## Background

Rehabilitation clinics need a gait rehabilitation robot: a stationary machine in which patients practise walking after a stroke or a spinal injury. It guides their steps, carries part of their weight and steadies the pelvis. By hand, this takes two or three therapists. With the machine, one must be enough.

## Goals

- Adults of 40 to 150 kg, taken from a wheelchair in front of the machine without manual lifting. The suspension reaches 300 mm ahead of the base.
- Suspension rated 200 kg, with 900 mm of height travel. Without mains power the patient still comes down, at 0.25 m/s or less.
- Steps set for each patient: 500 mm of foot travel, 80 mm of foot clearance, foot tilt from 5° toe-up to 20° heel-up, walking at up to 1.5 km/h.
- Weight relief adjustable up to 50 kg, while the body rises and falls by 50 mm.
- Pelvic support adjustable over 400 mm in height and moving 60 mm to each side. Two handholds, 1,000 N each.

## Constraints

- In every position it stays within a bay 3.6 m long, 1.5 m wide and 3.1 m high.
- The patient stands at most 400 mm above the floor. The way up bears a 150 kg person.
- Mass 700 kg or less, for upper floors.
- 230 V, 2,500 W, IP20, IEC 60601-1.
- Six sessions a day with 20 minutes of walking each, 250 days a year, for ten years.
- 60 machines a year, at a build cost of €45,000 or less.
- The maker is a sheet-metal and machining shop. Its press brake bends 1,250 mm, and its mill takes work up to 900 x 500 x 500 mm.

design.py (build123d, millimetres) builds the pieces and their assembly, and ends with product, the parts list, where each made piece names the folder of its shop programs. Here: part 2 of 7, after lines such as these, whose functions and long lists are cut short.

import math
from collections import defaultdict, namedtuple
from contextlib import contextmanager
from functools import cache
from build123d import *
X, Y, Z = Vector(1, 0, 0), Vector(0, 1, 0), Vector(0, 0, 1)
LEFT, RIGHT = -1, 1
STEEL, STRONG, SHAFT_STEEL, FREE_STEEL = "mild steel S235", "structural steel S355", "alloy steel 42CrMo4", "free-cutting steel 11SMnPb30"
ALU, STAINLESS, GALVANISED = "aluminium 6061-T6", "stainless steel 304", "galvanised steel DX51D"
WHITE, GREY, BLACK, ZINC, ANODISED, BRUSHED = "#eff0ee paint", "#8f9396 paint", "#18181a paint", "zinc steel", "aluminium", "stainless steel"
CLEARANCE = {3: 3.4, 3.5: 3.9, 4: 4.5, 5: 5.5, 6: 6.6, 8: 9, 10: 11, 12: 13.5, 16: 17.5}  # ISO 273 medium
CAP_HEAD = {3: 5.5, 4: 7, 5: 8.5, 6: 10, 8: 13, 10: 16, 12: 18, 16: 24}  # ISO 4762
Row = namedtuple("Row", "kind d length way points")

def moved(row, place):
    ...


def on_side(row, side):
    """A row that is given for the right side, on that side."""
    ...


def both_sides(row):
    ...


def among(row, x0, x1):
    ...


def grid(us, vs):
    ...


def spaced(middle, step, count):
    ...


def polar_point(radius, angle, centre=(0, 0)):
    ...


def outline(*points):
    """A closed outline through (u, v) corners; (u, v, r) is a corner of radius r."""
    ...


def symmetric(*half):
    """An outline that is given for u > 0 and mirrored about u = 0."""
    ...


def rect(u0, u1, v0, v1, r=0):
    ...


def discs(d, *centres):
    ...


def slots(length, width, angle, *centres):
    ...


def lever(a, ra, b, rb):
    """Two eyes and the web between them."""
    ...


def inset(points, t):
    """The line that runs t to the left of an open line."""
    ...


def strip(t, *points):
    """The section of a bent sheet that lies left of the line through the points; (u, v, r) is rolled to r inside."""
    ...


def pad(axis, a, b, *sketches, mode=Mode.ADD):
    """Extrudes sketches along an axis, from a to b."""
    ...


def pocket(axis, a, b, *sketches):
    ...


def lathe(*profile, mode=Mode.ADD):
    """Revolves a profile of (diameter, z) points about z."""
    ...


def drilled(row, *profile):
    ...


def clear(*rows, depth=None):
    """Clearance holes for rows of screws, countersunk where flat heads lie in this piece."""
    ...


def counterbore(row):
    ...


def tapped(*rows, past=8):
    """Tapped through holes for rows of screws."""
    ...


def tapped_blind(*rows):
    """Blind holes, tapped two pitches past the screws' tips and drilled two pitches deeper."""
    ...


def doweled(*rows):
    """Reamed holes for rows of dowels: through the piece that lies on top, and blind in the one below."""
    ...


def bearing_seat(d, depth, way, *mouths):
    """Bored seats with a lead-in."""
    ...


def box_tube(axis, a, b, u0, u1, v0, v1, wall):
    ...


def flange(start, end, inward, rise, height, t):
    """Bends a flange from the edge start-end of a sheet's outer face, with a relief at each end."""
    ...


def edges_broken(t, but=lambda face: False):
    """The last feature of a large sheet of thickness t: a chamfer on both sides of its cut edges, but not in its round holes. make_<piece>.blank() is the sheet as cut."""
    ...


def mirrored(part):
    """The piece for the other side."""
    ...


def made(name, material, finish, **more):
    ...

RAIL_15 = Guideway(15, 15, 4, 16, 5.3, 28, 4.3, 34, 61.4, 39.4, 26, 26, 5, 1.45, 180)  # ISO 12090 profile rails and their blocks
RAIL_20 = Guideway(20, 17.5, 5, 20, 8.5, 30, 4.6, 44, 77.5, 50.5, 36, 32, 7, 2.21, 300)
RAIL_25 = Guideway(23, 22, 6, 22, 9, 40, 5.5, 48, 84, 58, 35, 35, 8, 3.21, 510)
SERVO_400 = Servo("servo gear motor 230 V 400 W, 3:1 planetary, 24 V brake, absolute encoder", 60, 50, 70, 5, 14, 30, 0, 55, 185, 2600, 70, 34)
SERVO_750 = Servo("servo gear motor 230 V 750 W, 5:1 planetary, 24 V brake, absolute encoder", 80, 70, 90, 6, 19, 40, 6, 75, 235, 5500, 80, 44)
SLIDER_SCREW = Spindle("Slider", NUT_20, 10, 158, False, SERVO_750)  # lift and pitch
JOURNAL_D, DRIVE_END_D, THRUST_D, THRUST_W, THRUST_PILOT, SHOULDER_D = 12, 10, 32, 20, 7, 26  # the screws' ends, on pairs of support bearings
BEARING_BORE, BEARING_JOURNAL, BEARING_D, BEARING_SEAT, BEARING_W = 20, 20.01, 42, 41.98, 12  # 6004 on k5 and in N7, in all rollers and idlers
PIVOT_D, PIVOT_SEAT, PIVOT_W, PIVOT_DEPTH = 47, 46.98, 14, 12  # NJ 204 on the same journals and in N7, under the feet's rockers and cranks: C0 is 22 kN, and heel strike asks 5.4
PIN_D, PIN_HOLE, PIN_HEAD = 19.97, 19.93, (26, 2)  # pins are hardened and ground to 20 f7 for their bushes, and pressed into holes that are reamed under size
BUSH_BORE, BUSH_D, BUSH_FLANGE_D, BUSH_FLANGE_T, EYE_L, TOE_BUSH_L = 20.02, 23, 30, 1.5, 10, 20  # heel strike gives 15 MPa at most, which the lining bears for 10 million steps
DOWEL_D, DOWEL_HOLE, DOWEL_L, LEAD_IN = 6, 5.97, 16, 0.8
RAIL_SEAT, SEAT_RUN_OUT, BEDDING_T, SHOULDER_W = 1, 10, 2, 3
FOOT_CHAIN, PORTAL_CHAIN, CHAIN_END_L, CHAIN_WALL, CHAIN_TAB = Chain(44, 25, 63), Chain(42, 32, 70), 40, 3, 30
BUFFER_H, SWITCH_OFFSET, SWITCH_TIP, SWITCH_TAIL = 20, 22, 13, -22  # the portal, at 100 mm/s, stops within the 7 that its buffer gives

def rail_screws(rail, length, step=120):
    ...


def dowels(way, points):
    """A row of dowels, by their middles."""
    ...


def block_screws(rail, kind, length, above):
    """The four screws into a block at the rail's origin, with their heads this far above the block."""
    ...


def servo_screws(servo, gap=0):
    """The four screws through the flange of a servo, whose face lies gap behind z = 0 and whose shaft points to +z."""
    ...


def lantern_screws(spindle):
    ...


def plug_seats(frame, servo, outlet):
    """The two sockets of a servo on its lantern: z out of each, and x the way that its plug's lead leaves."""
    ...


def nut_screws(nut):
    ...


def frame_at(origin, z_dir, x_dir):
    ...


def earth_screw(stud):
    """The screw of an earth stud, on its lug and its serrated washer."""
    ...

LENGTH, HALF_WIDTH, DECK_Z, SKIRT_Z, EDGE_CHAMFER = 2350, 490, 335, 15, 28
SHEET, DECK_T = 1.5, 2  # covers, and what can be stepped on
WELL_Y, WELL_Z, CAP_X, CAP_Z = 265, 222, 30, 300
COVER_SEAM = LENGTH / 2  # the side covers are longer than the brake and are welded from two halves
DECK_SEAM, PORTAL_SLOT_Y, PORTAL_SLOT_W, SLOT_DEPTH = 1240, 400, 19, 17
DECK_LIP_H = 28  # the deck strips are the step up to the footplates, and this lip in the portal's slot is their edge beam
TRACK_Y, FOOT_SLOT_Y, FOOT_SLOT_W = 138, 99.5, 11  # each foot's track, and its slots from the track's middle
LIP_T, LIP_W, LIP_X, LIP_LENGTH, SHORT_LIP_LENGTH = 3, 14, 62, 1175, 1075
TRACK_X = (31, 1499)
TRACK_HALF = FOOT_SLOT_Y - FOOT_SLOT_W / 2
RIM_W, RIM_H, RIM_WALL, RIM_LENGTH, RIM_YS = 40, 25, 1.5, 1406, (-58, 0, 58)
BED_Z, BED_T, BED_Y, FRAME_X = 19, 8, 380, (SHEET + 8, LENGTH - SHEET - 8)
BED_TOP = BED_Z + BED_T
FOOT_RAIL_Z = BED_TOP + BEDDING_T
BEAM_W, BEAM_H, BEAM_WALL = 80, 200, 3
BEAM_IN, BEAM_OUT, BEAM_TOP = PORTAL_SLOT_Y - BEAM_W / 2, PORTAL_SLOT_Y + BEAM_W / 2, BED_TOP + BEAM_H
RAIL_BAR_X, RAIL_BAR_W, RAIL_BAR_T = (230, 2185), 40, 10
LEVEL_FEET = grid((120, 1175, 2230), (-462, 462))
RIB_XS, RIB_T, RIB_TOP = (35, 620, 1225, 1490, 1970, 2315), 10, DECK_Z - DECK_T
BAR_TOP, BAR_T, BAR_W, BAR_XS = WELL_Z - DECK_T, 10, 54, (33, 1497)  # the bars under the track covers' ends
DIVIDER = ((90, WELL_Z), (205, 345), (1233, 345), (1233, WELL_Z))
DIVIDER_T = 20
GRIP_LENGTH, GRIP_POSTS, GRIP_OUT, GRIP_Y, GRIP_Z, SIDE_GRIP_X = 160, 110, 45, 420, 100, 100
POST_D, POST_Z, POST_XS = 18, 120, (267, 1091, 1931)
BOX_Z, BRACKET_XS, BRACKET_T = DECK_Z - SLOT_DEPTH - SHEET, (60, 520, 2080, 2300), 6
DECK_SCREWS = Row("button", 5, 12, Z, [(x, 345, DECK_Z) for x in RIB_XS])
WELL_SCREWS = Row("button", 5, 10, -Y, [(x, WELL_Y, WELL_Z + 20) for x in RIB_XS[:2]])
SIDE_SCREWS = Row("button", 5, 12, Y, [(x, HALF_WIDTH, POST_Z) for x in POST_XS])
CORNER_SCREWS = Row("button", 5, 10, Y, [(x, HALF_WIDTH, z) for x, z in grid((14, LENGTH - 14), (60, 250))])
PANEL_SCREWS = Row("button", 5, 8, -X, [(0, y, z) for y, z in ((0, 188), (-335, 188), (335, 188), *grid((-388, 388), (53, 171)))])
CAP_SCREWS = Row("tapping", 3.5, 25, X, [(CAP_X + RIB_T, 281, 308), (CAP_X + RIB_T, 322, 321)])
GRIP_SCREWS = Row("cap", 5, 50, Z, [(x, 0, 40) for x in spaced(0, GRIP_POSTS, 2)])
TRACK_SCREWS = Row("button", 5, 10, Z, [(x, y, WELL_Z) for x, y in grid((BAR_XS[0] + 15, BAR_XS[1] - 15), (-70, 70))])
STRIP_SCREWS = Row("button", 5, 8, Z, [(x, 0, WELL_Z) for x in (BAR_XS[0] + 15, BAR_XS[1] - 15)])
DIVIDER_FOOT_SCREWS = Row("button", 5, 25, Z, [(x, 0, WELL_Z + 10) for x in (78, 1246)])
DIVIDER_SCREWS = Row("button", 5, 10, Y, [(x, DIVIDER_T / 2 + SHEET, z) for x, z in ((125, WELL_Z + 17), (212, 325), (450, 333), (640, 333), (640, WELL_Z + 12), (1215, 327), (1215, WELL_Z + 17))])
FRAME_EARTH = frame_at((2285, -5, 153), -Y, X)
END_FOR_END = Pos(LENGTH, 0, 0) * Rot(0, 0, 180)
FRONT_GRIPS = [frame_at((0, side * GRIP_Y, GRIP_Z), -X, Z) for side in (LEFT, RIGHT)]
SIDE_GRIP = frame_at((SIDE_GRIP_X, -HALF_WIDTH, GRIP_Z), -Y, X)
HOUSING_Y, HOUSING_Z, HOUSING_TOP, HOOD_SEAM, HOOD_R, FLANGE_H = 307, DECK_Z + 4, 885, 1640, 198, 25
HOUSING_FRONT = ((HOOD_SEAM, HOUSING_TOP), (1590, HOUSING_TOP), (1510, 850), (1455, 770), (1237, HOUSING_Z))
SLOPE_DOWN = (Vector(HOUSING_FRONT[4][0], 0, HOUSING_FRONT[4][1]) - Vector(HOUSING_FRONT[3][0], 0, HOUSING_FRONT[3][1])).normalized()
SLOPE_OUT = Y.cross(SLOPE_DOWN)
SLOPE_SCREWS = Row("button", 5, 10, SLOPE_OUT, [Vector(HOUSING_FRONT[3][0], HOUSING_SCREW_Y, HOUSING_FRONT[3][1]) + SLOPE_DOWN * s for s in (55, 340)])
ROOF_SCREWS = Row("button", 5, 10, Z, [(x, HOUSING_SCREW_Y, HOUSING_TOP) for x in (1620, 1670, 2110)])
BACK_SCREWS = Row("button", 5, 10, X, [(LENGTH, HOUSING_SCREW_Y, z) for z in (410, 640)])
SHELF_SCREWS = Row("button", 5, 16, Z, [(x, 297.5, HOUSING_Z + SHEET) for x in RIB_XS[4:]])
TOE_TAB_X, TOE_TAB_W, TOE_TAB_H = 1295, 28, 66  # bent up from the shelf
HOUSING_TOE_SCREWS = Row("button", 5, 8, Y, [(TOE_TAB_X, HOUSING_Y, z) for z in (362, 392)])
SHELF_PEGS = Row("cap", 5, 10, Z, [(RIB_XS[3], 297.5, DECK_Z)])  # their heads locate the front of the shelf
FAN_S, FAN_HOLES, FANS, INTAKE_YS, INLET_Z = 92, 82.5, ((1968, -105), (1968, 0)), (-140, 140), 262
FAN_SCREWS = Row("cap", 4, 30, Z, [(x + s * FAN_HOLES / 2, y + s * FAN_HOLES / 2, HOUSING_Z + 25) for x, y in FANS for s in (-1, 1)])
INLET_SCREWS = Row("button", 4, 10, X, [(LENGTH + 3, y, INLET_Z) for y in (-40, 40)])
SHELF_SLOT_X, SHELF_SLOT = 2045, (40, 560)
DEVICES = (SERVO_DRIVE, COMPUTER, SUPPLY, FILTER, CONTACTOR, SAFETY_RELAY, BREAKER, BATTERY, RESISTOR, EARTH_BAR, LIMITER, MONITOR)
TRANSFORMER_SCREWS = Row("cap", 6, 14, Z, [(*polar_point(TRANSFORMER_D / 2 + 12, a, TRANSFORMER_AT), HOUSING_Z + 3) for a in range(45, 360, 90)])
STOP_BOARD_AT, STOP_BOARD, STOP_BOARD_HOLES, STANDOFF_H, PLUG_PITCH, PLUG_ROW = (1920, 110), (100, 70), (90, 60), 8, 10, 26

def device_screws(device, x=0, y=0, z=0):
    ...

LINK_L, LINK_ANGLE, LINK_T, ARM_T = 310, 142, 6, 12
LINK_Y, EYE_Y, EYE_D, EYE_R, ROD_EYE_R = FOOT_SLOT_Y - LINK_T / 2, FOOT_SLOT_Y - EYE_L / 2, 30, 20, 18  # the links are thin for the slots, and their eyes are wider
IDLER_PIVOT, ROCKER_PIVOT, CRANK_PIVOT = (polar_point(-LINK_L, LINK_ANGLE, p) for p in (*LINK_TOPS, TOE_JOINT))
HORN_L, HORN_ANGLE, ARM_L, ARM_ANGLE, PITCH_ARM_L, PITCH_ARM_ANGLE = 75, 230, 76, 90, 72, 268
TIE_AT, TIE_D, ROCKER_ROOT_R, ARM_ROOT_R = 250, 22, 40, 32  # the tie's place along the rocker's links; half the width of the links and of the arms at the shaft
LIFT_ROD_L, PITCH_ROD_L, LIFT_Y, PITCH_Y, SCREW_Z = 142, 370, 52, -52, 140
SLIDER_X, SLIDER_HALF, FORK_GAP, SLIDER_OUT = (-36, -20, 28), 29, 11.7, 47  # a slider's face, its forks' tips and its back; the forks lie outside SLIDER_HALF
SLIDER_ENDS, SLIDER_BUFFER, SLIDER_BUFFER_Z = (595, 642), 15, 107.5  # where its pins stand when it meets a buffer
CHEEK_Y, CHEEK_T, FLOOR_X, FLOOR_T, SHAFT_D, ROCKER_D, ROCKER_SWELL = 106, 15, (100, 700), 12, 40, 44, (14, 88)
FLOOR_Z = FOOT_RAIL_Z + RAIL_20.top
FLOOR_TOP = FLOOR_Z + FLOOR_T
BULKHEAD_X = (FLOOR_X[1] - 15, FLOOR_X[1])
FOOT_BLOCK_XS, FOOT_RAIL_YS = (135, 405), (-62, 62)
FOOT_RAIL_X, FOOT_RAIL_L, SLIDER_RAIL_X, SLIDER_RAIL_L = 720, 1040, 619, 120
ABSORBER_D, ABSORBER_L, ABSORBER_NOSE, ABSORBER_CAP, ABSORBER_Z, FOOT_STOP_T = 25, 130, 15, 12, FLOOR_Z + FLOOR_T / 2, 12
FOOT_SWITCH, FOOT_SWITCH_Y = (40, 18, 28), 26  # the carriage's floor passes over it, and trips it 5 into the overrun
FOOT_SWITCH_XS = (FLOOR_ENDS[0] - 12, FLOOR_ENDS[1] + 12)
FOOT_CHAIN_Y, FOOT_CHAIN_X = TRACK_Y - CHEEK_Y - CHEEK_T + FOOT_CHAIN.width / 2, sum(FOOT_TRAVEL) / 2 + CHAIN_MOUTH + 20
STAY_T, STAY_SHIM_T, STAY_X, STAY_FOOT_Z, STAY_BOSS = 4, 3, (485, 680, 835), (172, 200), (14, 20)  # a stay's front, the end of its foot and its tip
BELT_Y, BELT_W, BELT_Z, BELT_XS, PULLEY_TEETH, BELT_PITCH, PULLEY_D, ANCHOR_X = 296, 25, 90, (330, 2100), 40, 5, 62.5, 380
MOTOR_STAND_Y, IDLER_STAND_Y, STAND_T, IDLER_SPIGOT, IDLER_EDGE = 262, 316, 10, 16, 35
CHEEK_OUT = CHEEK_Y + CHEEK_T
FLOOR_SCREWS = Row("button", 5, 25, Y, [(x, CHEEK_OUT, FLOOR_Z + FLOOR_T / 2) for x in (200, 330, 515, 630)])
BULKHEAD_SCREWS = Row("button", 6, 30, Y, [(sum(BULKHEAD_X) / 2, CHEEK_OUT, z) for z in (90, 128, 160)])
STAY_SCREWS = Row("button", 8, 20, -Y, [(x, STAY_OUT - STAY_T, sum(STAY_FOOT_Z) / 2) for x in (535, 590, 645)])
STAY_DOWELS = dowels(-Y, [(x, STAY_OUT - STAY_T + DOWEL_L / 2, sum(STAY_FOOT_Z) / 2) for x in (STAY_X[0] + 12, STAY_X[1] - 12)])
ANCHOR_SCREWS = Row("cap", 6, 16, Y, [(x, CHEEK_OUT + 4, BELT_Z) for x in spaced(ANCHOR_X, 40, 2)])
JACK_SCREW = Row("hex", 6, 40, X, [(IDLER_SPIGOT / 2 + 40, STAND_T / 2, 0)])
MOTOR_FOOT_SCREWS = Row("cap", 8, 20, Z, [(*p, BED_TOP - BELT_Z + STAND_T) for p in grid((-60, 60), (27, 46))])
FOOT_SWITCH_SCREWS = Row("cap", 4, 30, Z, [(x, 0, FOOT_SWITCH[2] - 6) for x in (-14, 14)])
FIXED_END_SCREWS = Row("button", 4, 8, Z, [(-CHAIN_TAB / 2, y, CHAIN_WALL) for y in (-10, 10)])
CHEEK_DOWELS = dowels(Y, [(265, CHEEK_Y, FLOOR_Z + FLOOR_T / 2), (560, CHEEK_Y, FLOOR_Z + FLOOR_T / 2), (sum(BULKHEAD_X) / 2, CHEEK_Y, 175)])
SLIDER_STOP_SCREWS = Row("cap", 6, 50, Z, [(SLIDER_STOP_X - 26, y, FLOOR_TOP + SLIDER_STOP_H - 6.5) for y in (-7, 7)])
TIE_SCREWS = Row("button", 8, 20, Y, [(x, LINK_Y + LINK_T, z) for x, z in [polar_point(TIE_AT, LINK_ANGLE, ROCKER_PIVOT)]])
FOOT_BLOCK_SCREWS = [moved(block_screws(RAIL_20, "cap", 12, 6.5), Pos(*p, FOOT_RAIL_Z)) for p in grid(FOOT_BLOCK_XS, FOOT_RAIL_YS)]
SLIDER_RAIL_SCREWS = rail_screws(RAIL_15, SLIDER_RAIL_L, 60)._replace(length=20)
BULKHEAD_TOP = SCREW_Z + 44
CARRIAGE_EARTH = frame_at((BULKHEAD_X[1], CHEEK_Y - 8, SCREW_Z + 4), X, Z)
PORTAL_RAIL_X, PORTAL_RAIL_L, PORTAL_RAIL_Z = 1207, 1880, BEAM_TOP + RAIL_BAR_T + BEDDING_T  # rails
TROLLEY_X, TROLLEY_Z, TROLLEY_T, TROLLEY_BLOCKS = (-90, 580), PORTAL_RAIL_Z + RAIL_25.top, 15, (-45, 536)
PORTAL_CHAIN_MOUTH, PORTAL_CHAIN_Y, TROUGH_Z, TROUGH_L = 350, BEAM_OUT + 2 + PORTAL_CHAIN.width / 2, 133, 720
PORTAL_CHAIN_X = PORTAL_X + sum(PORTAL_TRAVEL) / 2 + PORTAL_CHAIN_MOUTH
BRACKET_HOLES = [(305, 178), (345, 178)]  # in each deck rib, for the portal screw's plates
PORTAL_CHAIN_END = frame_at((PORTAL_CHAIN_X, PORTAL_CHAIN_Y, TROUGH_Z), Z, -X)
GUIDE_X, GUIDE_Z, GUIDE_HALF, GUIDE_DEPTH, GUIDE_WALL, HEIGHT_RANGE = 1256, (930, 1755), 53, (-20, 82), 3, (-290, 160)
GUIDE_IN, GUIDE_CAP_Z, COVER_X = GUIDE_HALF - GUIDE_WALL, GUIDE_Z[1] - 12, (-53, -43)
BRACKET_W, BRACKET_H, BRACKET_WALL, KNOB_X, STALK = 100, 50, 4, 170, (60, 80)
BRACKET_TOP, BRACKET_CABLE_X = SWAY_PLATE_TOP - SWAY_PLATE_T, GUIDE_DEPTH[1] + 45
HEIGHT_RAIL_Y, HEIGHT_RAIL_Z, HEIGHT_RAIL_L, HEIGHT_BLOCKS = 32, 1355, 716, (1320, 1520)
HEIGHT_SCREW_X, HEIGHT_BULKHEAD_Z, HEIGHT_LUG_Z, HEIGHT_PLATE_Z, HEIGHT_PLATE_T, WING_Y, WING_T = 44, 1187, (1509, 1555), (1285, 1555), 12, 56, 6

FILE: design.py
ARM_Y, ARM_Z, ARM_SIZE, ARM_WALL, ARM_X, CROSSBEAM_X = 415, 1292, 100, 3, (-371, 1), -106
HAND_BLOCKS, HAND_BLOCK_T = (-341, -223, -142), 20
HANDRAIL_D, HANDRAIL_WALL, HANDRAIL_X, HANDRAIL_END, HANDRAIL_BEND, HANDRAIL_R, HANDRAIL_ROLL = 35, 5, (-112, -790), 372, 60, 70, 30
PAD_X, PAD_T, PAD_OUTLINE = -326, 40, ((95, 1160, 15), (95, 1247, 10), (135, 1247, 15), (135, 1365, 15))
PAD_STRAP_Y, PAD_STRAP_Z, PAD_STRAP_T = 70, (1036, 1230), 2
STRAP_CLAMP_Z, STRAP_CLAMP_T = (1172, 1204), 4  # the strap's end is sewn double above its clamp, and can't pull through
HEIGHT_RAILS = [frame_at((0, side * HEIGHT_RAIL_Y, HEIGHT_RAIL_Z), -X, Z) for side in (LEFT, RIGHT)]
HEIGHT_BLOCK_SEATS = [rail * Pos(z - HEIGHT_RAIL_Z, 0, 0) for rail in HEIGHT_RAILS for z in HEIGHT_BLOCKS]
HEIGHT_BLOCK_SCREWS = [moved(block_screws(RAIL_15, "flat", 16, HEIGHT_PLATE_T), seat) for seat in HEIGHT_BLOCK_SEATS]
HEIGHT_PLATE_X = -RAIL_15.top - HEIGHT_PLATE_T
HEIGHT_LUG_SCREWS = Row("flat", 6, 25, -X, [(HEIGHT_PLATE_X, 0, z) for z in spaced(sum(HEIGHT_LUG_Z) / 2, 20, 2)])
WING_SCREWS = Row("button", 6, 16, Y, [(HEIGHT_PLATE_X + HEIGHT_PLATE_T / 2, WING_Y + WING_T, z) for z in spaced(sum(HEIGHT_PLATE_Z) / 2, 65, 3)])
WING_DOWELS = dowels(Y, [(HEIGHT_PLATE_X + HEIGHT_PLATE_T / 2, WING_Y + WING_T - DOWEL_L / 2, z) for z in spaced(sum(HEIGHT_PLATE_Z) / 2, 252, 2)])  # 4 kN each, with both handrails at their rating
GUIDE_SCREWS = Row("button", 5, 12, Y, [(x, GUIDE_HALF, z) for x, z in grid((35, 53), (HEIGHT_BULKHEAD_Z + 6, GUIDE_CAP_Z + 6))])
FINGER_GAP = GUIDE_CAP_Z - HEIGHT_PLATE_Z[1] - HEIGHT_RANGE[1]  # left at each end when the carriage stands on its stop bolt; ISO 13854 asks 25
GUIDE_STOP_Z, GUIDE_STOP_T, STOP_BOLT_X, GUIDE_LIP_W = HEIGHT_PLATE_Z[0] + HEIGHT_RANGE[0] - FINGER_GAP, 20, HEIGHT_PLATE_X + 8, 9.5
TOP_STOP_BOLTS = [polar_point(28, a, (HEIGHT_SCREW_X, 0)) for a in (135, 315)]  # they meet the nut's lug on both sides of the lead screw, between the cap's screws
COVER_Z, PLUG_WINDOW = (940, GUIDE_Z[1]), (HEIGHT_SCREW_X - 15, HEIGHT_SCREW_X + 26, 938, 990)
COVER_TOP_SCREWS = Row("button", 5, 12, -X, [(COVER_X[1] - 3, y, GUIDE_CAP_Z + 6) for y in (-HEIGHT_RAIL_Y, HEIGHT_RAIL_Y)])
COVER_FOOT_SCREWS = Row("cap", 5, 55, -X, [(COVER_X[1] - 3, y, GUIDE_STOP_Z - 6) for y in (-HEIGHT_RAIL_Y, HEIGHT_RAIL_Y)])
ARM_SCREWS = Row("button", 5, 12, Y, [(x, ARM_Y + ARM_SIZE / 2, ARM_Z + dz) for x in HAND_BLOCKS[1:] for dz in (-34, 34)])
ARM_INNER_SCREWS = Row("button", 5, 12, -Y, [(HAND_BLOCKS[0], ARM_Y - ARM_SIZE / 2, ARM_Z + dz) for dz in (-34, 34)])
ARM_CAP_SCREWS = Row("tapping", 3.5, 32, X, [(HAND_BLOCK_T / 2, 0, dz) for dz in (-32, 32)])
PAD_SCREWS = Row("button", 6, 16, X, [(PAD_X, y, 1335) for y in (-PAD_STRAP_Y, PAD_STRAP_Y)])
PAD_STRAP_SCREWS = Row("button", 6, 20, X, [(PAD_X + PAD_STRAP_T + STRAP_CLAMP_T, y, sum(STRAP_CLAMP_Z) / 2) for y in spaced(0, 24, 2)])  # about a strap's middle
PAD_STRAP_ROWS = [moved(PAD_STRAP_SCREWS, Pos(0, y, 0)) for y in (-PAD_STRAP_Y, PAD_STRAP_Y)]
GUARD_SCREWS = Row("flat", 3, 6, -Y, [(-10, -GUIDE_HALF - 2, z) for z in (950, 1070)])
SWAY_COVER_X, SWAY_COVER_Y, SWAY_COVER_Z = (88, 405), -143, (1022, 1083)
SWAY_COVER_SCREWS = Row("button", 5, 12, -Y, [(x, SWAY_COVER_Y, BRACKET_TOP - BRACKET_H / 2) for x in (310, 390)])
WING_GUARD = (-70, -5, 1533, 1630)
WING_GUARD_SCREWS = Row("button", 4, 6, -Y, [(x, -WING_Y - 6 - SHEET, WING_GUARD[2] + 10) for x in (WING_GUARD[0] + 12, WING_GUARD[1] - 10)])
INDEX_T, INDEX_BORE, INDEX_D, INDEX_STEP, PLUNGER_D, PLUNGER_IN, PLUNGER_STROKE = 24, 62, 61.4, 30, 10, 7.5, 10
HANDRAIL_RANGE, HUB_FLANGE, HUB_FLANGE_D, HUB_END, HUB_STOP_R = (-60, 60), (13.5, 23.5), 70, 41, 40
HUB_PEG_ANGLES = {RIGHT: -HANDRAIL_ROLL, LEFT: 180 + HANDRAIL_ROLL}
HUB_STOPS = [polar_point(HUB_STOP_R, 90 + s * (HANDRAIL_RANGE[1] + math.degrees(math.asin(DOWEL_D / HUB_STOP_R)))) for s in (-1, 1)]
DRAG_D, DRAG_WIRE, DRAG_COILS, DRAG_FREE = 48.5, 4.5, 3, 48  # 290 N on the friction washer holds 3.4 N m; the bent end asks 2.2
DRAG_FITTED = HAND_BLOCKS[2] - HAND_BLOCK_T / 2 - HAND_BLOCKS[1] - HUB_END
CONDUITS = ((130, 1135), (170, 1010))  # where each leaves the crossbeam, and how low it hangs
PATIENT_BUTTON_X, PATIENT_SOCKET = -435, frame_at((CROSSBEAM_X, -330, ARM_Z - ARM_SIZE / 2), -Z, X)
CROSS_PIN_X, CROSS_PIN_D, CROSS_PIN_L = -191, 8, 50
HEIGHT_DRIVE = frame_at((HEIGHT_SCREW_X, 0, HEIGHT_BULKHEAD_Z), Z, Y)
HEIGHT_PLUGS = plug_seats(HEIGHT_DRIVE, SERVO_400, X)
HEIGHT_NUT = frame_at((HEIGHT_SCREW_X, 0, HEIGHT_LUG_Z[0]), Z, Y)


# ================================================================ BASE


def foot_rails(side):
    return [Pos(FOOT_RAIL_X, side * TRACK_Y + y, FOOT_RAIL_Z) for y in FOOT_RAIL_YS]


def foot_switches(side):
    return [Pos(x, side * (TRACK_Y + FOOT_SWITCH_Y), BED_TOP) for x in FOOT_SWITCH_XS]


def foot_chain_end(side):
    return Pos(FOOT_CHAIN_X, side * FOOT_CHAIN_Y, BED_TOP)


def motor_stand(side):
    return Pos(BELT_XS[1], side * MOTOR_STAND_Y, BELT_Z) * Rot(0, 0, 90 - 90 * side)


def track_screws():
    return [moved(TRACK_SCREWS, Pos(0, side * TRACK_Y, 0)) for side in (LEFT, RIGHT)]


@made("Bed plate", STRONG, GREY)
@edges_broken(BED_T)
def make_bed_plate():  # it is whole under the energy chains and their cables
    bays = ((420, 720), (770, 1090), (1140, 1400))
    windows = [(40, 150, 30, 345), (200, 400, 222, 300), (300, 720, 97, 179), *[(*x, 97, 179) for x in bays[1:]], *[(*x, 222, BEAM_IN) for x in bays],
               (1440, 1540, 205, BEAM_IN), (1580, 1995, 125, BEAM_IN), (2065, 2170, 30, 235), (2205, 2305, 30, 345)]
    with BuildPart() as bed:
        pad("z", BED_Z, BED_TOP, rect(*FRAME_X, -BED_Y, BED_Y), *[rect(x - 45, x + 45, min(0, y * 1.045), max(0, y * 1.045), 15) for x, y in LEVEL_FEET])
        for side in (LEFT, RIGHT):
            pocket("z", BED_Z, BED_TOP, *[rect(x0, x1, *sorted((side * y0, side * y1)), 20) for x0, x1, y0, y1 in windows])
            tapped(moved(MOTOR_FOOT_SCREWS, motor_stand(side)), moved(FIXED_END_SCREWS, foot_chain_end(side)), *[moved(FOOT_SWITCH_SCREWS, at) for at in foot_switches(side)])
            tapped(*[moved(rail_screws(RAIL_20, FOOT_RAIL_L), rail) for rail in foot_rails(side)])
        pocket("z", BED_Z, BED_TOP, discs(12, *LEVEL_FEET))  # M12
    return bed.part


@made("Side beam", STEEL, GREY)
def make_side_beam():
    with BuildPart() as beam:
        pad("x", 0, FRAME_X[1] - FRAME_X[0], rect(-BEAM_W / 2, BEAM_W / 2, 0, BEAM_H, 2 * BEAM_WALL))
        pocket("x", 0, LENGTH, rect(BEAM_WALL - BEAM_W / 2, BEAM_W / 2 - BEAM_WALL, BEAM_WALL, BEAM_H - BEAM_WALL, BEAM_WALL))
    return beam.part


@made("Rail bar", STEEL, GREY)
def make_rail_bar():  # origin under its rail
    with BuildPart() as bar:
        pad("x", *RAIL_BAR_X, rect(-RAIL_BAR_W / 2, RAIL_BAR_W / 2, -BEDDING_T - RAIL_BAR_T, -BEDDING_T))
        tapped(moved(rail_screws(RAIL_25, PORTAL_RAIL_L), Pos(PORTAL_RAIL_X, 0, 0)))
    return bar.part


@made("Chain trough", STEEL, GREY)
def make_chain_trough():
    lip, end = PORTAL_CHAIN_Y + PORTAL_CHAIN.width / 2 + 3, PORTAL_CHAIN_X + CHAIN_TAB + 5
    with BuildPart() as trough:
        pad("x", end - TROUGH_L, end, strip(DECK_T, (BEAM_OUT, TROUGH_Z - DECK_T), (lip + 1, TROUGH_Z - DECK_T), (lip + 1, TROUGH_Z + 20)))
        tapped(moved(FIXED_END_SCREWS, PORTAL_CHAIN_END))
    return trough.part


@made("End plate", STEEL, GREY)
def make_end_plate():
    with BuildPart() as plate:
        pad("x", SHEET, FRAME_X[0], symmetric((BEAM_OUT, BED_Z), (BEAM_OUT, BEAM_TOP), (BEAM_IN, BEAM_TOP), (BEAM_IN, BAR_TOP - BAR_T)))
        pocket("x", 0, FRAME_X[0], rect(-315, -25, 50, 180, 20), rect(25, 315, 50, 180, 20))
        tapped(PANEL_SCREWS, *[moved(GRIP_SCREWS, grip) for grip in FRONT_GRIPS])
    return plate.part


@made("Spine", STEEL, GREY)
def make_spine():
    front, rear, under = BAR_XS[0] + BAR_W / 2, BAR_XS[1] - BAR_W / 2, BAR_TOP - BAR_T
    with BuildPart() as spine:
        pad("y", -5, 5, outline((FRAME_X[0], BED_TOP), (FRAME_X[1], BED_TOP), (FRAME_X[1], 165), (rear + 120, 165), (rear + BAR_W, under), (rear, under), (rear, BAR_TOP),
                                (front, BAR_TOP), (front, under), (FRAME_X[0], under)))
        pocket("y", -5, 5, *[rect(x - 105, x + 105, 55, 188, 20) for x in spaced(770, 245, 6)], rect(1515, 1590, 55, 140, 20), rect(1620, 1980, 55, 135, 20),
               rect(BELT_XS[1] - 75, BELT_XS[1] + 75, 42, 140, 10))
        tapped_blind(DIVIDER_FOOT_SCREWS)
        tapped(earth_screw(FRAME_EARTH))
    return spine.part


@made("Track bar", STEEL, GREY)
def make_track_bar():
    with BuildPart() as bar:
        pad("z", BAR_TOP - BAR_T, BAR_TOP, rect(-BAR_W / 2, BAR_W / 2, -WELL_Y - DECK_T, WELL_Y + DECK_T))
        tapped(*[moved(among(row, 0, 100), Pos(-BAR_XS[0], 0, 0)) for row in (*track_screws(), STRIP_SCREWS)])
    return bar.part


@made("Deck rib", STEEL, GREY)
def make_deck_rib():  # a C that lets the portal's nut and cables pass
    inner, at_rib = WELL_Y + DECK_T, lambda row, x: moved(among(row, x, x), Pos(-x, 0, 0))
    with BuildPart() as rib:
        pad("x", -RIB_T / 2, RIB_T / 2, outline((inner, 150), (BEAM_IN, 150), (BEAM_IN, 205), (290, 205, 6), (290, 310, 6), (BEAM_IN - 2, 310, 3), (BEAM_IN - 2, RIB_TOP, 3),
                                               (WELL_Y + EDGE_CHAMFER + 1.5, RIB_TOP), (inner, DECK_Z - EDGE_CHAMFER - 1.5)))
        tapped(at_rib(DECK_SCREWS, RIB_XS[0]), at_rib(WELL_SCREWS, RIB_XS[0]), past=18)
        tapped_blind(at_rib(SHELF_SCREWS, RIB_XS[-1]))
        clear(moved(CAP_SCREWS, Pos(-RIB_XS[0], 0, 0)))
        pocket("x", -RIB_T, RIB_T, discs(8, *BRACKET_HOLES))  # M8
    return rib.part


def post(length):
    with BuildPart() as part:
        lathe((0, 0), (POST_D - 1, 0), (POST_D, -0.5), (POST_D, -length), (0, -length))
        tapped_blind(Row("button", 5, 12, Z, [(0, 0, 0)]))
    return part.part


@made("Cover post", STEEL, GREY)
def make_cover_post():
    return post(HALF_WIDTH - SHEET - BEAM_OUT)


@made("Cover bracket", STEEL, GREY)
def make_cover_bracket():  # the trolley passes under its nose, and the limit switches' leads through its slot
    out, nose = HALF_WIDTH - 6, PORTAL_SLOT_Y + 20
    with BuildPart() as bracket:
        pad("x", -BRACKET_T / 2, BRACKET_T / 2, outline((BEAM_OUT, 170), (BEAM_OUT + 12, 170, 6), (out, 260, 20), (out, BOX_Z - 12, 6), (out - 12, BOX_Z, 4), (nose, BOX_Z, 2), (nose, 303, 3), (BEAM_OUT, 300, 4)))
        pocket("x", -BRACKET_T, BRACKET_T, slots(20, 10, 0, (BEAM_OUT + 19, TROLLEY_Z + TROLLEY_T / 2)))
    return bracket.part


@made("Cover strip", STEEL, WHITE)
def make_cover_strip():  # origin at its inner edge
    width = HALF_WIDTH - EDGE_CHAMFER + SLOT_DEPTH - SHEET * math.sqrt(2) - PORTAL_SLOT_Y - PORTAL_SLOT_W / 2
    with BuildPart() as plate:
        pad("z", BOX_Z, BOX_Z + SHEET, rect(CAP_X + 2, LENGTH - CAP_X - 2, 0, width))
    return plate.part


@made("Foot stop", STEEL, GREY)
def make_foot_stop():  # carries a shock absorber (M25 x 1.5); origin on its axis
    with BuildPart() as lug:
        pad("x", -FOOT_STOP_T, 0, symmetric((36, BED_TOP - ABSORBER_Z), (22, 22, 10)))
        pocket("x", -FOOT_STOP_T, 0, discs(ABSORBER_D))
    return lug.part


PORTAL_STOP_H = BEDDING_T + RAIL_25.top + TROLLEY_T / 2


@made("Portal stop", STEEL, GREY)
def make_portal_stop():  # carries a rubber buffer (M6), and on the left a limit switch (M12 x 1)
    height = PORTAL_STOP_H
    with BuildPart() as lug:
        pad("x", -STAND_T, 0, outline((-18, 0), (18, 0), (SWITCH_OFFSET + 12, height - 12, 6), (SWITCH_OFFSET + 12, height + 14, 6), (-18, height + 14, 6)))
        pocket("x", -STAND_T, 0, discs(6, (0, height)), discs(12, (SWITCH_OFFSET, height)))
    return lug.part


@made("Motor stand", STEEL, GREY)
def make_motor_stand():
    with BuildPart() as stand:
        pad("y", 0, STAND_T, symmetric((75, BED_TOP - BELT_Z), (48, 48, 10)))
        pocket("y", 0, STAND_T, discs(SERVO_750.pilot + 0.3))
        tapped(moved(servo_screws(SERVO_750), frame_at((0, 0, 0), Y, X)))
    return stand.part


@made("Motor foot", STEEL, GREY)
def make_motor_foot():
    with BuildPart() as foot:
        pad("z", BED_TOP - BELT_Z, BED_TOP - BELT_Z + STAND_T, outline((-71, STAND_T), (71, STAND_T), (71, 58, 8), (-71, 58, 8)))
        clear(MOTOR_FOOT_SCREWS)
    return foot.part


@made("Idler stand", STEEL, GREY)
def make_idler_stand():  # a jack screw pushes the axle along the slot, and so sets the belt's tension
    with BuildPart() as stand:
        pad("y", 0, STAND_T, symmetric((60, BED_TOP - BELT_Z), (IDLER_EDGE, -14, 10), (IDLER_EDGE, 24, 10)))
        pocket("y", 0, STAND_T, slots(40, IDLER_SPIGOT + 0.4, 0, (0, 0)))
        pocket("x", 0, IDLER_EDGE, discs(JACK_SCREW.d, JACK_SCREW.points[0][1:]))
    return stand.part


def wheel(d, rim, half, flange_w):
    """A flanged wheel on two 6004 bearings, each against a shoulder."""
    side = [(BEARING_D - 6, half - BEARING_W), (BEARING_SEAT, half - BEARING_W), (BEARING_SEAT, half - 0.5), (BEARING_SEAT + 1, half), (rim - 1, half), (rim, half - 0.5), (rim, half - flange_w), (d, half - flange_w)]
    with BuildPart() as part:
        lathe(*side, *[(dia, -z) for dia, z in reversed(side)])
    return part.part


@made("Idler pulley", ALU, ANODISED)
def make_idler_pulley():
    return wheel(PULLEY_D, 72, 16, 2.5)


IDLER_SCREW = Row("hex", 10, 20, Z, [(0, 0, IDLER_STAND_Y + STAND_T + 4 - BELT_Y)])


@made("Idler axle", FREE_STEEL, ZINC)
def make_idler_axle():  # its screw clamps both inner rings, the spacer and the sleeve against the stand
    step = IDLER_STAND_Y - BELT_Y - 0.3
    end = step + STAND_T - 1
    with BuildPart() as axle:
        lathe((0, -20), (SHOULDER_D, -20), (SHOULDER_D, -16), (BEARING_JOURNAL, -16), (BEARING_JOURNAL, step - 0.5), (BEARING_BORE - 1, step), (IDLER_SPIGOT, step),
              (IDLER_SPIGOT, end - 0.5), (IDLER_SPIGOT - 1, end), (0, end))
        tapped_blind(IDLER_SCREW)
    return axle.part


def sleeve(bore, d, length):
    with BuildPart() as part:
        lathe((bore, 0), (d, 0), (d, length - 0.4), (d - 0.8, length), (bore + 0.8, length), (bore, length - 0.4))
    return part.part


@made("Idler sleeve", FREE_STEEL, ZINC)
def make_idler_sleeve():
    return sleeve(BEARING_BORE + 0.1, SHOULDER_D, IDLER_STAND_Y - BELT_Y - 16)


@made("Idler spacer", FREE_STEEL, ZINC)
def make_idler_spacer():  # between the inner rings
    return sleeve(BEARING_BORE + 0.1, SHOULDER_D, 2 * (16 - BEARING_W))


def side_cover(side, x0, x1):
    lip_y = PORTAL_SLOT_Y + PORTAL_SLOT_W / 2
    with BuildPart() as cover:
        pad("x", x0, x1, strip(SHEET, (HALF_WIDTH, SKIRT_Z), (HALF_WIDTH, DECK_Z - EDGE_CHAMFER), (HALF_WIDTH - EDGE_CHAMFER, DECK_Z), (lip_y, DECK_Z), (lip_y, DECK_Z - SLOT_DEPTH)))
        pocket("y", 0, HALF_WIDTH, rect(0, CAP_X, CAP_Z, DECK_Z), rect(LENGTH - CAP_X, LENGTH, CAP_Z, DECK_Z))
        clear(SIDE_SCREWS, CORNER_SCREWS)
        if side == LEFT:
            clear(on_side(moved(GRIP_SCREWS, SIDE_GRIP), LEFT))
    return cover.part if side == RIGHT else mirrored(cover.part)


@made("Side cover front left", STRONG, WHITE)
@edges_broken(SHEET)
def make_side_cover_front_left():
    return side_cover(LEFT, 0, COVER_SEAM)


@made("Side cover rear left", STRONG, WHITE)
@edges_broken(SHEET)
def make_side_cover_rear_left():
    return side_cover(LEFT, COVER_SEAM, LENGTH)


@made("Side cover front right", STRONG, WHITE)
@edges_broken(SHEET)
def make_side_cover_front_right():
    return side_cover(RIGHT, 0, COVER_SEAM)


@made("Side cover rear right", STRONG, WHITE)
@edges_broken(SHEET)
def make_side_cover_rear_right():
    return side_cover(RIGHT, COVER_SEAM, LENGTH)

DECK_LIP_Y, LEDGE_Y = PORTAL_SLOT_Y - PORTAL_SLOT_W / 2, TRACK_Y + FOOT_SLOT_Y + FOOT_SLOT_W / 2


@made("Deck strip right", STRONG, WHITE)
@edges_broken(DECK_T)
def make_deck_strip_right():
    with BuildPart() as deck:
        pad("x", SHEET + 0.3, DECK_SEAM, strip(DECK_T, (DECK_LIP_Y, DECK_Z - DECK_LIP_H), (DECK_LIP_Y, DECK_Z), (WELL_Y + EDGE_CHAMFER, DECK_Z), (WELL_Y, DECK_Z - EDGE_CHAMFER), (WELL_Y, WELL_Z), (LEDGE_Y, WELL_Z)))
        pocket("y", 0, HALF_WIDTH, rect(0, CAP_X, CAP_Z, DECK_Z))
        clear(DECK_SCREWS, WELL_SCREWS)
    return deck.part


@made("Deck strip left", STRONG, WHITE)
@edges_broken(DECK_T)
def make_deck_strip_left():
    return mirrored(make_deck_strip_right.blank())


GUARD_X = (DECK_SEAM + 0.5, TRACK_X[1])


@made("Well guard", STEEL, GREY)
def make_well_guard():  # carries the well's wall on under the housing, and keeps fingers from the belt
    with BuildPart() as guard:
        pad("x", *GUARD_X, strip(DECK_T, (WELL_Y, DECK_Z - EDGE_CHAMFER - 2), (WELL_Y, WELL_Z), (LEDGE_Y, WELL_Z)))
    return guard.part


@made("Rear deck right", STEEL, WHITE)
@edges_broken(DECK_T)
def make_rear_deck_right():
    with BuildPart() as deck:
        pad("x", DECK_SEAM + 0.5, LENGTH - CAP_X, strip(DECK_T, (DECK_LIP_Y, DECK_Z - SLOT_DEPTH), (DECK_LIP_Y, DECK_Z), (HOUSING_Y - 22, DECK_Z)))
        clear(DECK_SCREWS, SHELF_SCREWS, SHELF_PEGS)
    return deck.part


@made("Rear deck left", STEEL, WHITE)
@edges_broken(DECK_T)
def make_rear_deck_left():
    return mirrored(make_rear_deck_right.blank())


def lip(length):
    with BuildPart() as part:
        pad("z", 0, LIP_T, rect(0, length, 0, LIP_W))
    return part.part


@made("Slot lip", "rubber EPDM", "black rubber")
def make_slot_lip():
    return lip(LIP_LENGTH)


@made("Short slot lip", "rubber EPDM", "black rubber")
def make_short_slot_lip():
    return lip(SHORT_LIP_LENGTH)


def end_panel(top):
    """The front or rear panel before its openings: a face with a flange down each side."""
    y = HALF_WIDTH - SHEET
    with BuildPart() as panel:
        pad("z", SKIRT_Z, top, strip(SHEET, (FLANGE_H, y), (0, y), (0, -y), (FLANGE_H, -y)))
        clear(*both_sides(CORNER_SCREWS), PANEL_SCREWS)
    return panel.part


@made("Front panel", STEEL, WHITE)
@edges_broken(SHEET)
def make_front_panel():
    with BuildPart() as panel:
        add(end_panel(CAP_Z))
        pocket("x", 0, SHEET, rect(-WELL_Y, WELL_Y, WELL_Z, CAP_Z))
        flange((0, 1 - LEDGE_Y, WELL_Z), (0, LEDGE_Y - 1, WELL_Z), -Z, X, CAP_X, SHEET)
        clear(*[moved(GRIP_SCREWS, grip) for grip in FRONT_GRIPS])
    return panel.part


@made("Rear panel", STEEL, WHITE)
@edges_broken(SHEET)
def make_rear_panel():  # drawn facing the front
    with BuildPart() as panel:
        add(end_panel(CAP_Z))
        pad("x", 0, SHEET, rect(0.5 - WELL_Y, WELL_Y - 0.5, CAP_Z, HOUSING_Z - 0.5))
        pocket("x", 0, SHEET, rect(-30, 30, INLET_Z - 20, INLET_Z + 20, 3), slots(64, 6, 90, *[(y, INLET_Z) for middle in INTAKE_YS for y in spaced(middle, 12, 11)]))
        clear(moved(INLET_SCREWS, END_FOR_END))
    return panel.part


CAP_Y = (WELL_Y + HALF_WIDTH) / 2


@made("Nose cap", "PA12", WHITE)
def make_nose_cap():
    half, shoulder = HALF_WIDTH - CAP_Y, DECK_Z - EDGE_CHAMFER
    with BuildPart() as cap:
        pad("x", 0, CAP_X, symmetric((half, CAP_Z), (half, shoulder, 4), (half - EDGE_CHAMFER, DECK_Z, 4)))
        pad("y", -half, half, outline((0, CAP_Z), (CAP_X, CAP_Z), (CAP_X, DECK_Z), (20, DECK_Z, 4), (0, DECK_Z - 22, 4)), mode=Mode.INTERSECT)
        for row in both_sides(moved(CAP_SCREWS, Pos(0, -CAP_Y, 0))):
            drilled(row, (0, 0), (2.7, 0), (2.7, -27), (0, -27))
    return cap.part


@made("Corner grip", "PA12", "#141416 plastic")
def make_corner_grip():
    half = GRIP_LENGTH / 2
    with BuildPart() as grip:
        with BuildSketch(Plane.XZ):
            with BuildLine():
                Polyline((-half, GRIP_OUT + 19), (-half, GRIP_OUT), (half, GRIP_OUT), (half, GRIP_OUT + 19))
                ThreePointArc((half, GRIP_OUT + 19), (0, GRIP_OUT + 14), (-half, GRIP_OUT + 19))
            make_face()
        revolve(axis=Axis((0, 0, GRIP_OUT), X))
        fillet(grip.edges().filter_by(GeomType.CIRCLE).filter_by(lambda e: e.radius < 20), 4)
        pad("z", 0, GRIP_OUT - 5, discs(20, *[p[:2] for p in GRIP_SCREWS.points]))
        counterbore(GRIP_SCREWS)
    return grip.part


@made("Track cover", STEEL, WHITE)
@edges_broken(DECK_T)
def make_track_cover():
    with BuildPart() as cover:
        pad("z", BAR_TOP, WELL_Z, rect(*TRACK_X, -TRACK_HALF, TRACK_HALF, 2))
        clear(TRACK_SCREWS)
    return cover.part


@made("Track rim", STEEL, WHITE)
def make_track_rim():  # stitch-welded under the cover
    with BuildPart() as rim:
        box_tube("x", 0, RIM_LENGTH, -RIM_W / 2, RIM_W / 2, -RIM_H, 0, RIM_WALL)
    return rim.part


STRIP_HALF = TRACK_Y - FOOT_SLOT_Y - FOOT_SLOT_W / 2


@made("Centre strip", STEEL, WHITE)
@edges_broken(DECK_T)
def make_centre_strip():
    with BuildPart() as centre:
        pad("z", BAR_TOP, WELL_Z, rect(*TRACK_X, -STRIP_HALF, STRIP_HALF, 2))
        clear(STRIP_SCREWS, DIVIDER_FOOT_SCREWS)
    return centre.part


@made("Divider frame", ALU, WHITE)
@edges_broken(DIVIDER_T)
def make_divider_frame():
    (x0, low), (x1, top), (x2, _), _ = DIVIDER
    with BuildPart() as frame:
        pad("y", -DIVIDER_T / 2, DIVIDER_T / 2, outline((x0 - 22, low), (x2 + 24, low), (x2 + 24, low + 10), (x2, low + 10), (x2, top, 3), (x1, top, 10), (x0 + 9, low + 10), (x0 - 22, low + 10)))
        pocket("y", -DIVIDER_T, DIVIDER_T, *[rect(x - 115, x + 115, low + 22, top - 22, 12) for x in spaced(725, 245, 4)])
        tapped(DIVIDER_SCREWS, past=DIVIDER_T)
        clear(DIVIDER_FOOT_SCREWS)
    return frame.part


@made("Divider cheek", STEEL, WHITE)
@edges_broken(SHEET)
def make_divider_cheek():
    with BuildPart() as cheek:
        pad("y", DIVIDER_T / 2, DIVIDER_T / 2 + SHEET, outline(DIVIDER[0], (*DIVIDER[1], 10), (*DIVIDER[2], 3), DIVIDER[3]))
        clear(DIVIDER_SCREWS)
    return cheek.part


# ================================================================ HOUSING


PEG_HOLE = CAP_HEAD[SHELF_PEGS.d] + 0.5


def shelf_standoffs():
    return [(STOP_BOARD_AT[0] + dx, STOP_BOARD_AT[1] + dy) for dx, dy in grid(spaced(0, STOP_BOARD_HOLES[0], 2), spaced(0, STOP_BOARD_HOLES[1], 2))]


def shelf_slot(margin=0):
    return rect(*spaced(0, SHELF_SLOT[0] + 2 * margin, 2), *spaced(0, SHELF_SLOT[1] + 2 * margin, 2), 8 + margin)


@made("Shelf", GALVANISED, ZINC)
@edges_broken(HOUSING_Z - DECK_Z)
def make_shelf():  # carries the electrics and the housing
    front, step, rear, y = DECK_SEAM + 5, LENGTH - CAP_X + 8, LENGTH - SHEET - 3, HOUSING_Y - 1
    with BuildPart() as shelf:
        pad("z", DECK_Z, HOUSING_Z, outline((front, -y), (step, -y), (step, 2 - WELL_Y), (rear, 2 - WELL_Y), (rear, WELL_Y - 2), (step, WELL_Y - 2), (step, y), (front, y),
                                            (front, y - 24), (1590, y - 24, 10), (1590, 24 - y, 10), (front, 24 - y)))
        pocket("z", DECK_Z, HOUSING_Z, Pos(SHELF_SLOT_X, 0) * shelf_slot(), discs(FAN_S - 6, *FANS))
        for side in (LEFT, RIGHT):
            flange(*[(x, side * (HOUSING_Y - SHEET), DECK_Z) for x in spaced(TOE_TAB_X, TOE_TAB_W, 2)], -side * Y, Z, TOE_TAB_H, HOUSING_Z - DECK_Z)
        tapped(*both_sides(HOUSING_TOE_SCREWS))
        clear(*both_sides(SHELF_SCREWS), TRANSFORMER_SCREWS)
        pocket("z", DECK_Z, HOUSING_Z, discs(PEG_HOLE, *[tuple(row.points[0])[:2] for row in both_sides(SHELF_PEGS)]))
        tapped(FAN_SCREWS, *[device_screws(device, *at, HOUSING_Z) for device in DEVICES for at in device.places])
        pocket("z", DECK_Z, HOUSING_Z, discs(3, *shelf_standoffs()))  # M3
    return shelf.part


@made("Housing side right", STEEL, WHITE)
@edges_broken(SHEET)
def make_housing_side_right():
    _, crown, brow, shoulder, toe = inset(HOUSING_FRONT, SHEET)
    top, back, at = HOUSING_TOP - SHEET, LENGTH - SHEET, lambda x, z: Vector(x, HOUSING_Y, z)
    toe = (toe[0] + (HOUSING_Z - toe[1]) * SLOPE_DOWN.X / SLOPE_DOWN.Z, HOUSING_Z)
    with BuildPart() as side:
        pad("y", HOUSING_Y - SHEET, HOUSING_Y, outline(toe, (back, HOUSING_Z), (back, top, HOOD_R + 0.5), (*crown, 4), (*brow, 4), (*shoulder, 4)))
        flange(at(*shoulder) + SLOPE_DOWN * 20, at(*shoulder) + SLOPE_DOWN * 430, -SLOPE_OUT, -Y, FLANGE_H, SHEET)
        flange(at(crown[0] + 12, top), at(back - HOOD_R - 12, top), -Z, -Y, FLANGE_H, SHEET)
        flange(at(back, HOUSING_Z + 35), at(back, top - HOOD_R - 12), -X, -Y, FLANGE_H, SHEET)
        flange(at(RIB_XS[3] - 150, HOUSING_Z), at(RIB_XS[-1] + 10, HOUSING_Z), Z, -Y, FLANGE_H - 3, SHEET)
        clear(SLOPE_SCREWS, ROOF_SCREWS, BACK_SCREWS, SHELF_SCREWS, HOUSING_TOE_SCREWS)
        pocket("z", HOUSING_Z, HOUSING_Z + SHEET, discs(PEG_HOLE, SHELF_PEGS.points[0][:2]))
        pocket("z", top - SHEET, top, discs(11, SHELF_SCREWS.points[0][:2]))  # for the driver, under the hood
    return side.part


@made("Housing side left", STEEL, WHITE)
@edges_broken(SHEET)
def make_housing_side_left():
    return mirrored(make_housing_side_right.blank())


@made("Housing front", STEEL, WHITE)
@edges_broken(SHEET)
def make_housing_front():
    with BuildPart() as front:
        pad("y", -HOUSING_Y, HOUSING_Y, strip(SHEET, *HOUSING_FRONT))
        clear(*both_sides(SLOPE_SCREWS), *both_sides(ROOF_SCREWS))
        extrude(Plane(Vector(HOUSING_FRONT[4][0], 0, HOUSING_Z), x_dir=Y, z_dir=SLOPE_OUT).location * rect(-16, 16, -12, 12), 2 * SHEET, both=True, mode=Mode.SUBTRACT)  # clears the divider
    return front.part


@made("Hood", STEEL, WHITE)
@edges_broken(SHEET)
def make_hood():
    with BuildPart() as hood:
        pad("y", -HOUSING_Y, HOUSING_Y, strip(SHEET, (LENGTH, HOUSING_Z), (LENGTH, HOUSING_TOP, HOOD_R), (HOOD_SEAM + 0.5, HOUSING_TOP)))
        clear(*both_sides(ROOF_SCREWS), *both_sides(BACK_SCREWS))
        pocket("x", LENGTH - SHEET, LENGTH, slots(110, 6, 0, *grid(spaced(0, 130, 3), spaced(580, 16, 6))))  # vents
    return hood.part


# ================================================================ SCREW DRIVES


def thrust_seat(spindle, drive):
    """Cuts a bulkhead for a screw drive: the screw's way through, the bearing's pilot and the motor's tapped holes."""
    at = Row("cap", 0, 0, Z, [(0, 0, 0)])
    drilled(moved(at, drive), (0, 0), (THRUST_D, 0), (THRUST_D, THRUST_PILOT), (SHOULDER_D, THRUST_PILOT), (SHOULDER_D, 25), (0, 25))
    tapped(moved(lantern_screws(spindle), drive), past=12)


def nut_seat(nut, place, depth):
    """Cuts the bore and the tapped holes for a flanged nut."""
    drilled(moved(Row("cap", 0, 0, Z, [(0, 0, 0)]), place), (0, 0), (nut.body + 0.3, 0), (nut.body + 0.3, depth), (0, depth))
    if depth > 30:
        tapped_blind(moved(nut_screws(nut), place))
    else:
        tapped(moved(nut_screws(nut), place), past=depth - 10)


def lantern(servo):
    """Holds the thrust bearing against the bulkhead, houses the coupling and centres the motor."""
    half, seat, length = servo.flange / 2, THRUST_PILOT - THRUST_W, servo.lantern
    with BuildPart() as part:
        pad("z", -length, 0, rect(-half, half, -half, half, 4))
        lathe((0, 0), (THRUST_D, 0), (THRUST_D, seat), (SHOULDER_D, seat), (SHOULDER_D, seat - 6), (servo.pilot + 0.05, seat - 6), (servo.pilot + 0.05, -length), (0, -length), mode=Mode.SUBTRACT)
        clear(servo_screws(servo, length))
        pocket("x", 0, half, discs(16, (0, -30), (0, -50)))  # for the key that tightens the coupling
    return part.part


@made("Small lantern", ALU, ANODISED)
def make_small_lantern():
    return lantern(SERVO_400)


@made("Large lantern", ALU, ANODISED)
def make_large_lantern():
    return lantern(SERVO_750)


# ================================================================ FOOT CARRIAGE


def foot_drive(y):
    """The motor's sockets look down, where their plugs have room."""
    return frame_at((BULKHEAD_X[1], y, SCREW_Z), -X, -Z)


def foot_plugs(y):
    return plug_seats(foot_drive(y), SERVO_750, Y * y)


def slider_rail_seat(y):
    return Pos(SLIDER_RAIL_X, y, FLOOR_TOP)


@made("Carriage floor", ALU, ANODISED)
def make_carriage_floor():
    with BuildPart() as floor:
        pad("z", FLOOR_Z, FLOOR_TOP, rect(*FLOOR_X, -CHEEK_Y, CHEEK_Y))
        pocket("z", FLOOR_Z, FLOOR_TOP, rect(185, 360, -75, 75, 15), rect(*spaced(ROCKER_PIVOT[0], 52, 2), *spaced(LIFT_Y, 2 * SLIDER_HALF + 6, 2), 6))
        pocket("z", FLOOR_Z, FLOOR_TOP, *[rect(*spaced(ROCKER_PIVOT[0], 2 * ROCKER_ROOT_R, 2), *sorted((s * (LINK_Y - 3), s * CHEEK_OUT)), 4) for s in (LEFT, RIGHT)])
        for row in FOOT_BLOCK_SCREWS:
            counterbore(row)
        tapped(*[moved(SLIDER_RAIL_SCREWS, slider_rail_seat(y)) for y in (LIFT_Y, PITCH_Y)])
        tapped(*[moved(SLIDER_STOP_SCREWS, Pos(0, y, 0)) for y in (LIFT_Y, PITCH_Y)])
        tapped_blind(*both_sides(FLOOR_SCREWS))
        doweled(*both_sides(among(CHEEK_DOWELS, 0, BULKHEAD_X[0])))
    return floor.part


@made("Cheek right", ALU, ANODISED)
def make_cheek_right():
    top, mouths = STAY_FOOT_Z[1], [(x, CHEEK_Y, z) for x, z in (CRANK_PIVOT, ROCKER_PIVOT)]
    with BuildPart() as cheek:
        pad("y", CHEEK_Y, CHEEK_OUT, outline((FLOOR_X[0], FLOOR_Z), (FLOOR_X[1] + 10, FLOOR_Z), (FLOOR_X[1] + 10, top, 20), (200, top, 20), (FLOOR_X[0], 100, 10)))
        pocket("y", CHEEK_Y, CHEEK_OUT, rect(300, 470, 140, 178, 15), rect(515, 665, 95, 158, 15))
        bearing_seat(PIVOT_SEAT, PIVOT_DEPTH, -Y, *mouths)
        pocket("y", CHEEK_Y, CHEEK_Y + PIVOT_DEPTH + 1, discs(PIVOT_D - 7, CRANK_PIVOT, ROCKER_PIVOT))  # blind, to keep the grease in
        pocket("y", CHEEK_Y, CHEEK_OUT, discs(PIN_HOLE, IDLER_PIVOT))
        clear(FLOOR_SCREWS, BULKHEAD_SCREWS)
        tapped(ANCHOR_SCREWS, STAY_SCREWS)
        doweled(CHEEK_DOWELS, STAY_DOWELS)
    return cheek.part


@made("Cheek left", ALU, ANODISED)
def make_cheek_left():
    return mirrored(make_cheek_right())


@made("Carriage bulkhead", ALU, ANODISED)
def make_carriage_bulkhead():
    with BuildPart() as bulkhead:
        pad("x", *BULKHEAD_X, outline((-CHEEK_Y, FLOOR_TOP), (CHEEK_Y, FLOOR_TOP), (CHEEK_Y, BULKHEAD_TOP, 6), (-CHEEK_Y, BULKHEAD_TOP, 6)))
        for y in (LIFT_Y, PITCH_Y):
            thrust_seat(SLIDER_SCREW, foot_drive(y))
            pocket("x", *BULKHEAD_X, discs(5, (y, SLIDER_BUFFER_Z)))  # M5
        tapped_blind(*both_sides(BULKHEAD_SCREWS), earth_screw(CARRIAGE_EARTH))
        doweled(*both_sides(among(CHEEK_DOWELS, *BULKHEAD_X)))
    return bulkhead.part


def cross_shaft(*swell):
    """A shaft between the cheeks; only its small shoulders touch the bearings."""
    end, face = CHEEK_Y + PIVOT_DEPTH, LINK_Y + LINK_T + 1
    half = [(SHAFT_D, face - 0.5), (SHAFT_D - 1, face), (SHOULDER_D, face), (SHOULDER_D, end - PIVOT_W), (BEARING_JOURNAL, end - PIVOT_W), (BEARING_JOURNAL, end - 0.8), (BEARING_BORE - 1.6, end), (0, end)]
    with BuildPart() as shaft:
        lathe(*half, *[(d, -z) for d, z in reversed(half)], *swell)
    return shaft.part


@made("Cross shaft", STRONG, ZINC)
def make_cross_shaft():  # the crank's; heel strike gives 39 MPa at the inner pitch arm's weld, under its endurance limit of 47 (FAT 80)
    return cross_shaft()


@made("Rocker shaft", STRONG, ZINC)
def make_rocker_shaft():  # heel strike gives 32 MPa at the arms' welds
    a, b = ROCKER_SWELL
    return cross_shaft((SHAFT_D, a - 10), (ROCKER_D, a), (ROCKER_D, b), (SHAFT_D, b + 3))


def arm(length, root_r, shaft):
    """A lever that is welded on a shaft, and is thick enough to hold a pin that stands free."""
    pad("y", 0, ARM_T, lever((0, 0), root_r, (length, 0), ROD_EYE_R))
    pocket("y", 0, ARM_T, discs(shaft + 0.2), discs(PIN_HOLE, (length, 0)))


def waisted(length, r, low, high):
    """Two eyes of radius r, and a shank that lies from low to high beside the line between them."""
    with BuildSketch() as sketch:
        add([discs(2 * r, (0, 0), (length, 0)), rect(0, length, low, high)])
        fillet([v for v in sketch.vertices() if 0 < v.X < length and min(abs(v.Y - low), abs(v.Y - high)) < 1e-6], r)
    return sketch.sketch


@made("Rocker link", STRONG, ZINC)
@edges_broken(LINK_T)
def make_rocker_link():  # heel strike gives 36 MPa at the root's weld
    with BuildPart() as link:
        pad("y", 0, LINK_T, lever((0, 0), ROCKER_ROOT_R, (LINK_L, 0), EYE_R))
        pocket("y", 0, LINK_T, discs(SHAFT_D + 0.2), discs(EYE_D + 0.2, (LINK_L, 0)), discs(CLEARANCE[TIE_SCREWS.d], (TIE_AT, 0)))
    return link.part


@made("Rocker arm", STRONG, ZINC)
def make_rocker_arm():
    with BuildPart() as part:
        arm(ARM_L, ARM_ROOT_R, ROCKER_D)
    return part.part


@made("Crank arm", STRONG, ZINC)
def make_crank_arm():
    with BuildPart() as part:
        arm(HORN_L, ARM_ROOT_R - 4, SHAFT_D)
    return part.part


@made("Pitch arm", STRONG, ZINC)
def make_pitch_arm():  # a saddle, which leaves the top of the shaft free to pass under the track cover's tubes
    with BuildPart() as part:
        arm(PITCH_ARM_L, ARM_ROOT_R - 4, SHAFT_D)
        pocket("y", 0, ARM_T, rect(-SHAFT_D, -4, -SHAFT_D, SHAFT_D))
    return part.part


@made("Link tie", FREE_STEEL, ZINC)
def make_link_tie():  # makes a frame of the rocker's two links: 150 N from the side moves the plate 0.6
    end = [(TIE_D, LINK_Y - 0.5), (TIE_D - 1, LINK_Y), (0, LINK_Y)]
    with BuildPart() as tie:
        lathe(*end, *[(d, -z) for d, z in reversed(end)])
        tapped_blind(*[TIE_SCREWS._replace(way=way, points=[way * (LINK_Y + LINK_T)]) for way in (Z, -Z)])
    return tie.part


@made("Link", STRONG, ZINC)
@edges_broken(LINK_T)
def make_link():  # the front links and the push rods
    with BuildPart() as link:
        pad("y", 0, LINK_T, waisted(LINK_L, EYE_R, -14, 14))
        pocket("y", 0, LINK_T, discs(EYE_D + 0.2, (0, 0), (LINK_L, 0)))
    return link.part


@made("Link eye", STRONG, ZINC)
def make_link_eye():  # welded into a link, and then reamed
    return boss(BUSH_D, EYE_D, EYE_L)


def rod(length, shape):
    with BuildPart() as part:
        pad("y", 0, EYE_L, shape)
        pocket("y", 0, EYE_L, discs(BUSH_D, (0, 0), (length, 0)))
    return part.part


@made("Lift rod", STRONG, ZINC)
def make_lift_rod():
    return rod(LIFT_ROD_L, waisted(LIFT_ROD_L, ROD_EYE_R, -10, 10))


@made("Pitch rod", STRONG, ZINC)
def make_pitch_rod():  # its shank is set off, to pass over the rocker's shaft
    return rod(PITCH_ROD_L, waisted(PITCH_ROD_L, ROD_EYE_R, -16, 3))
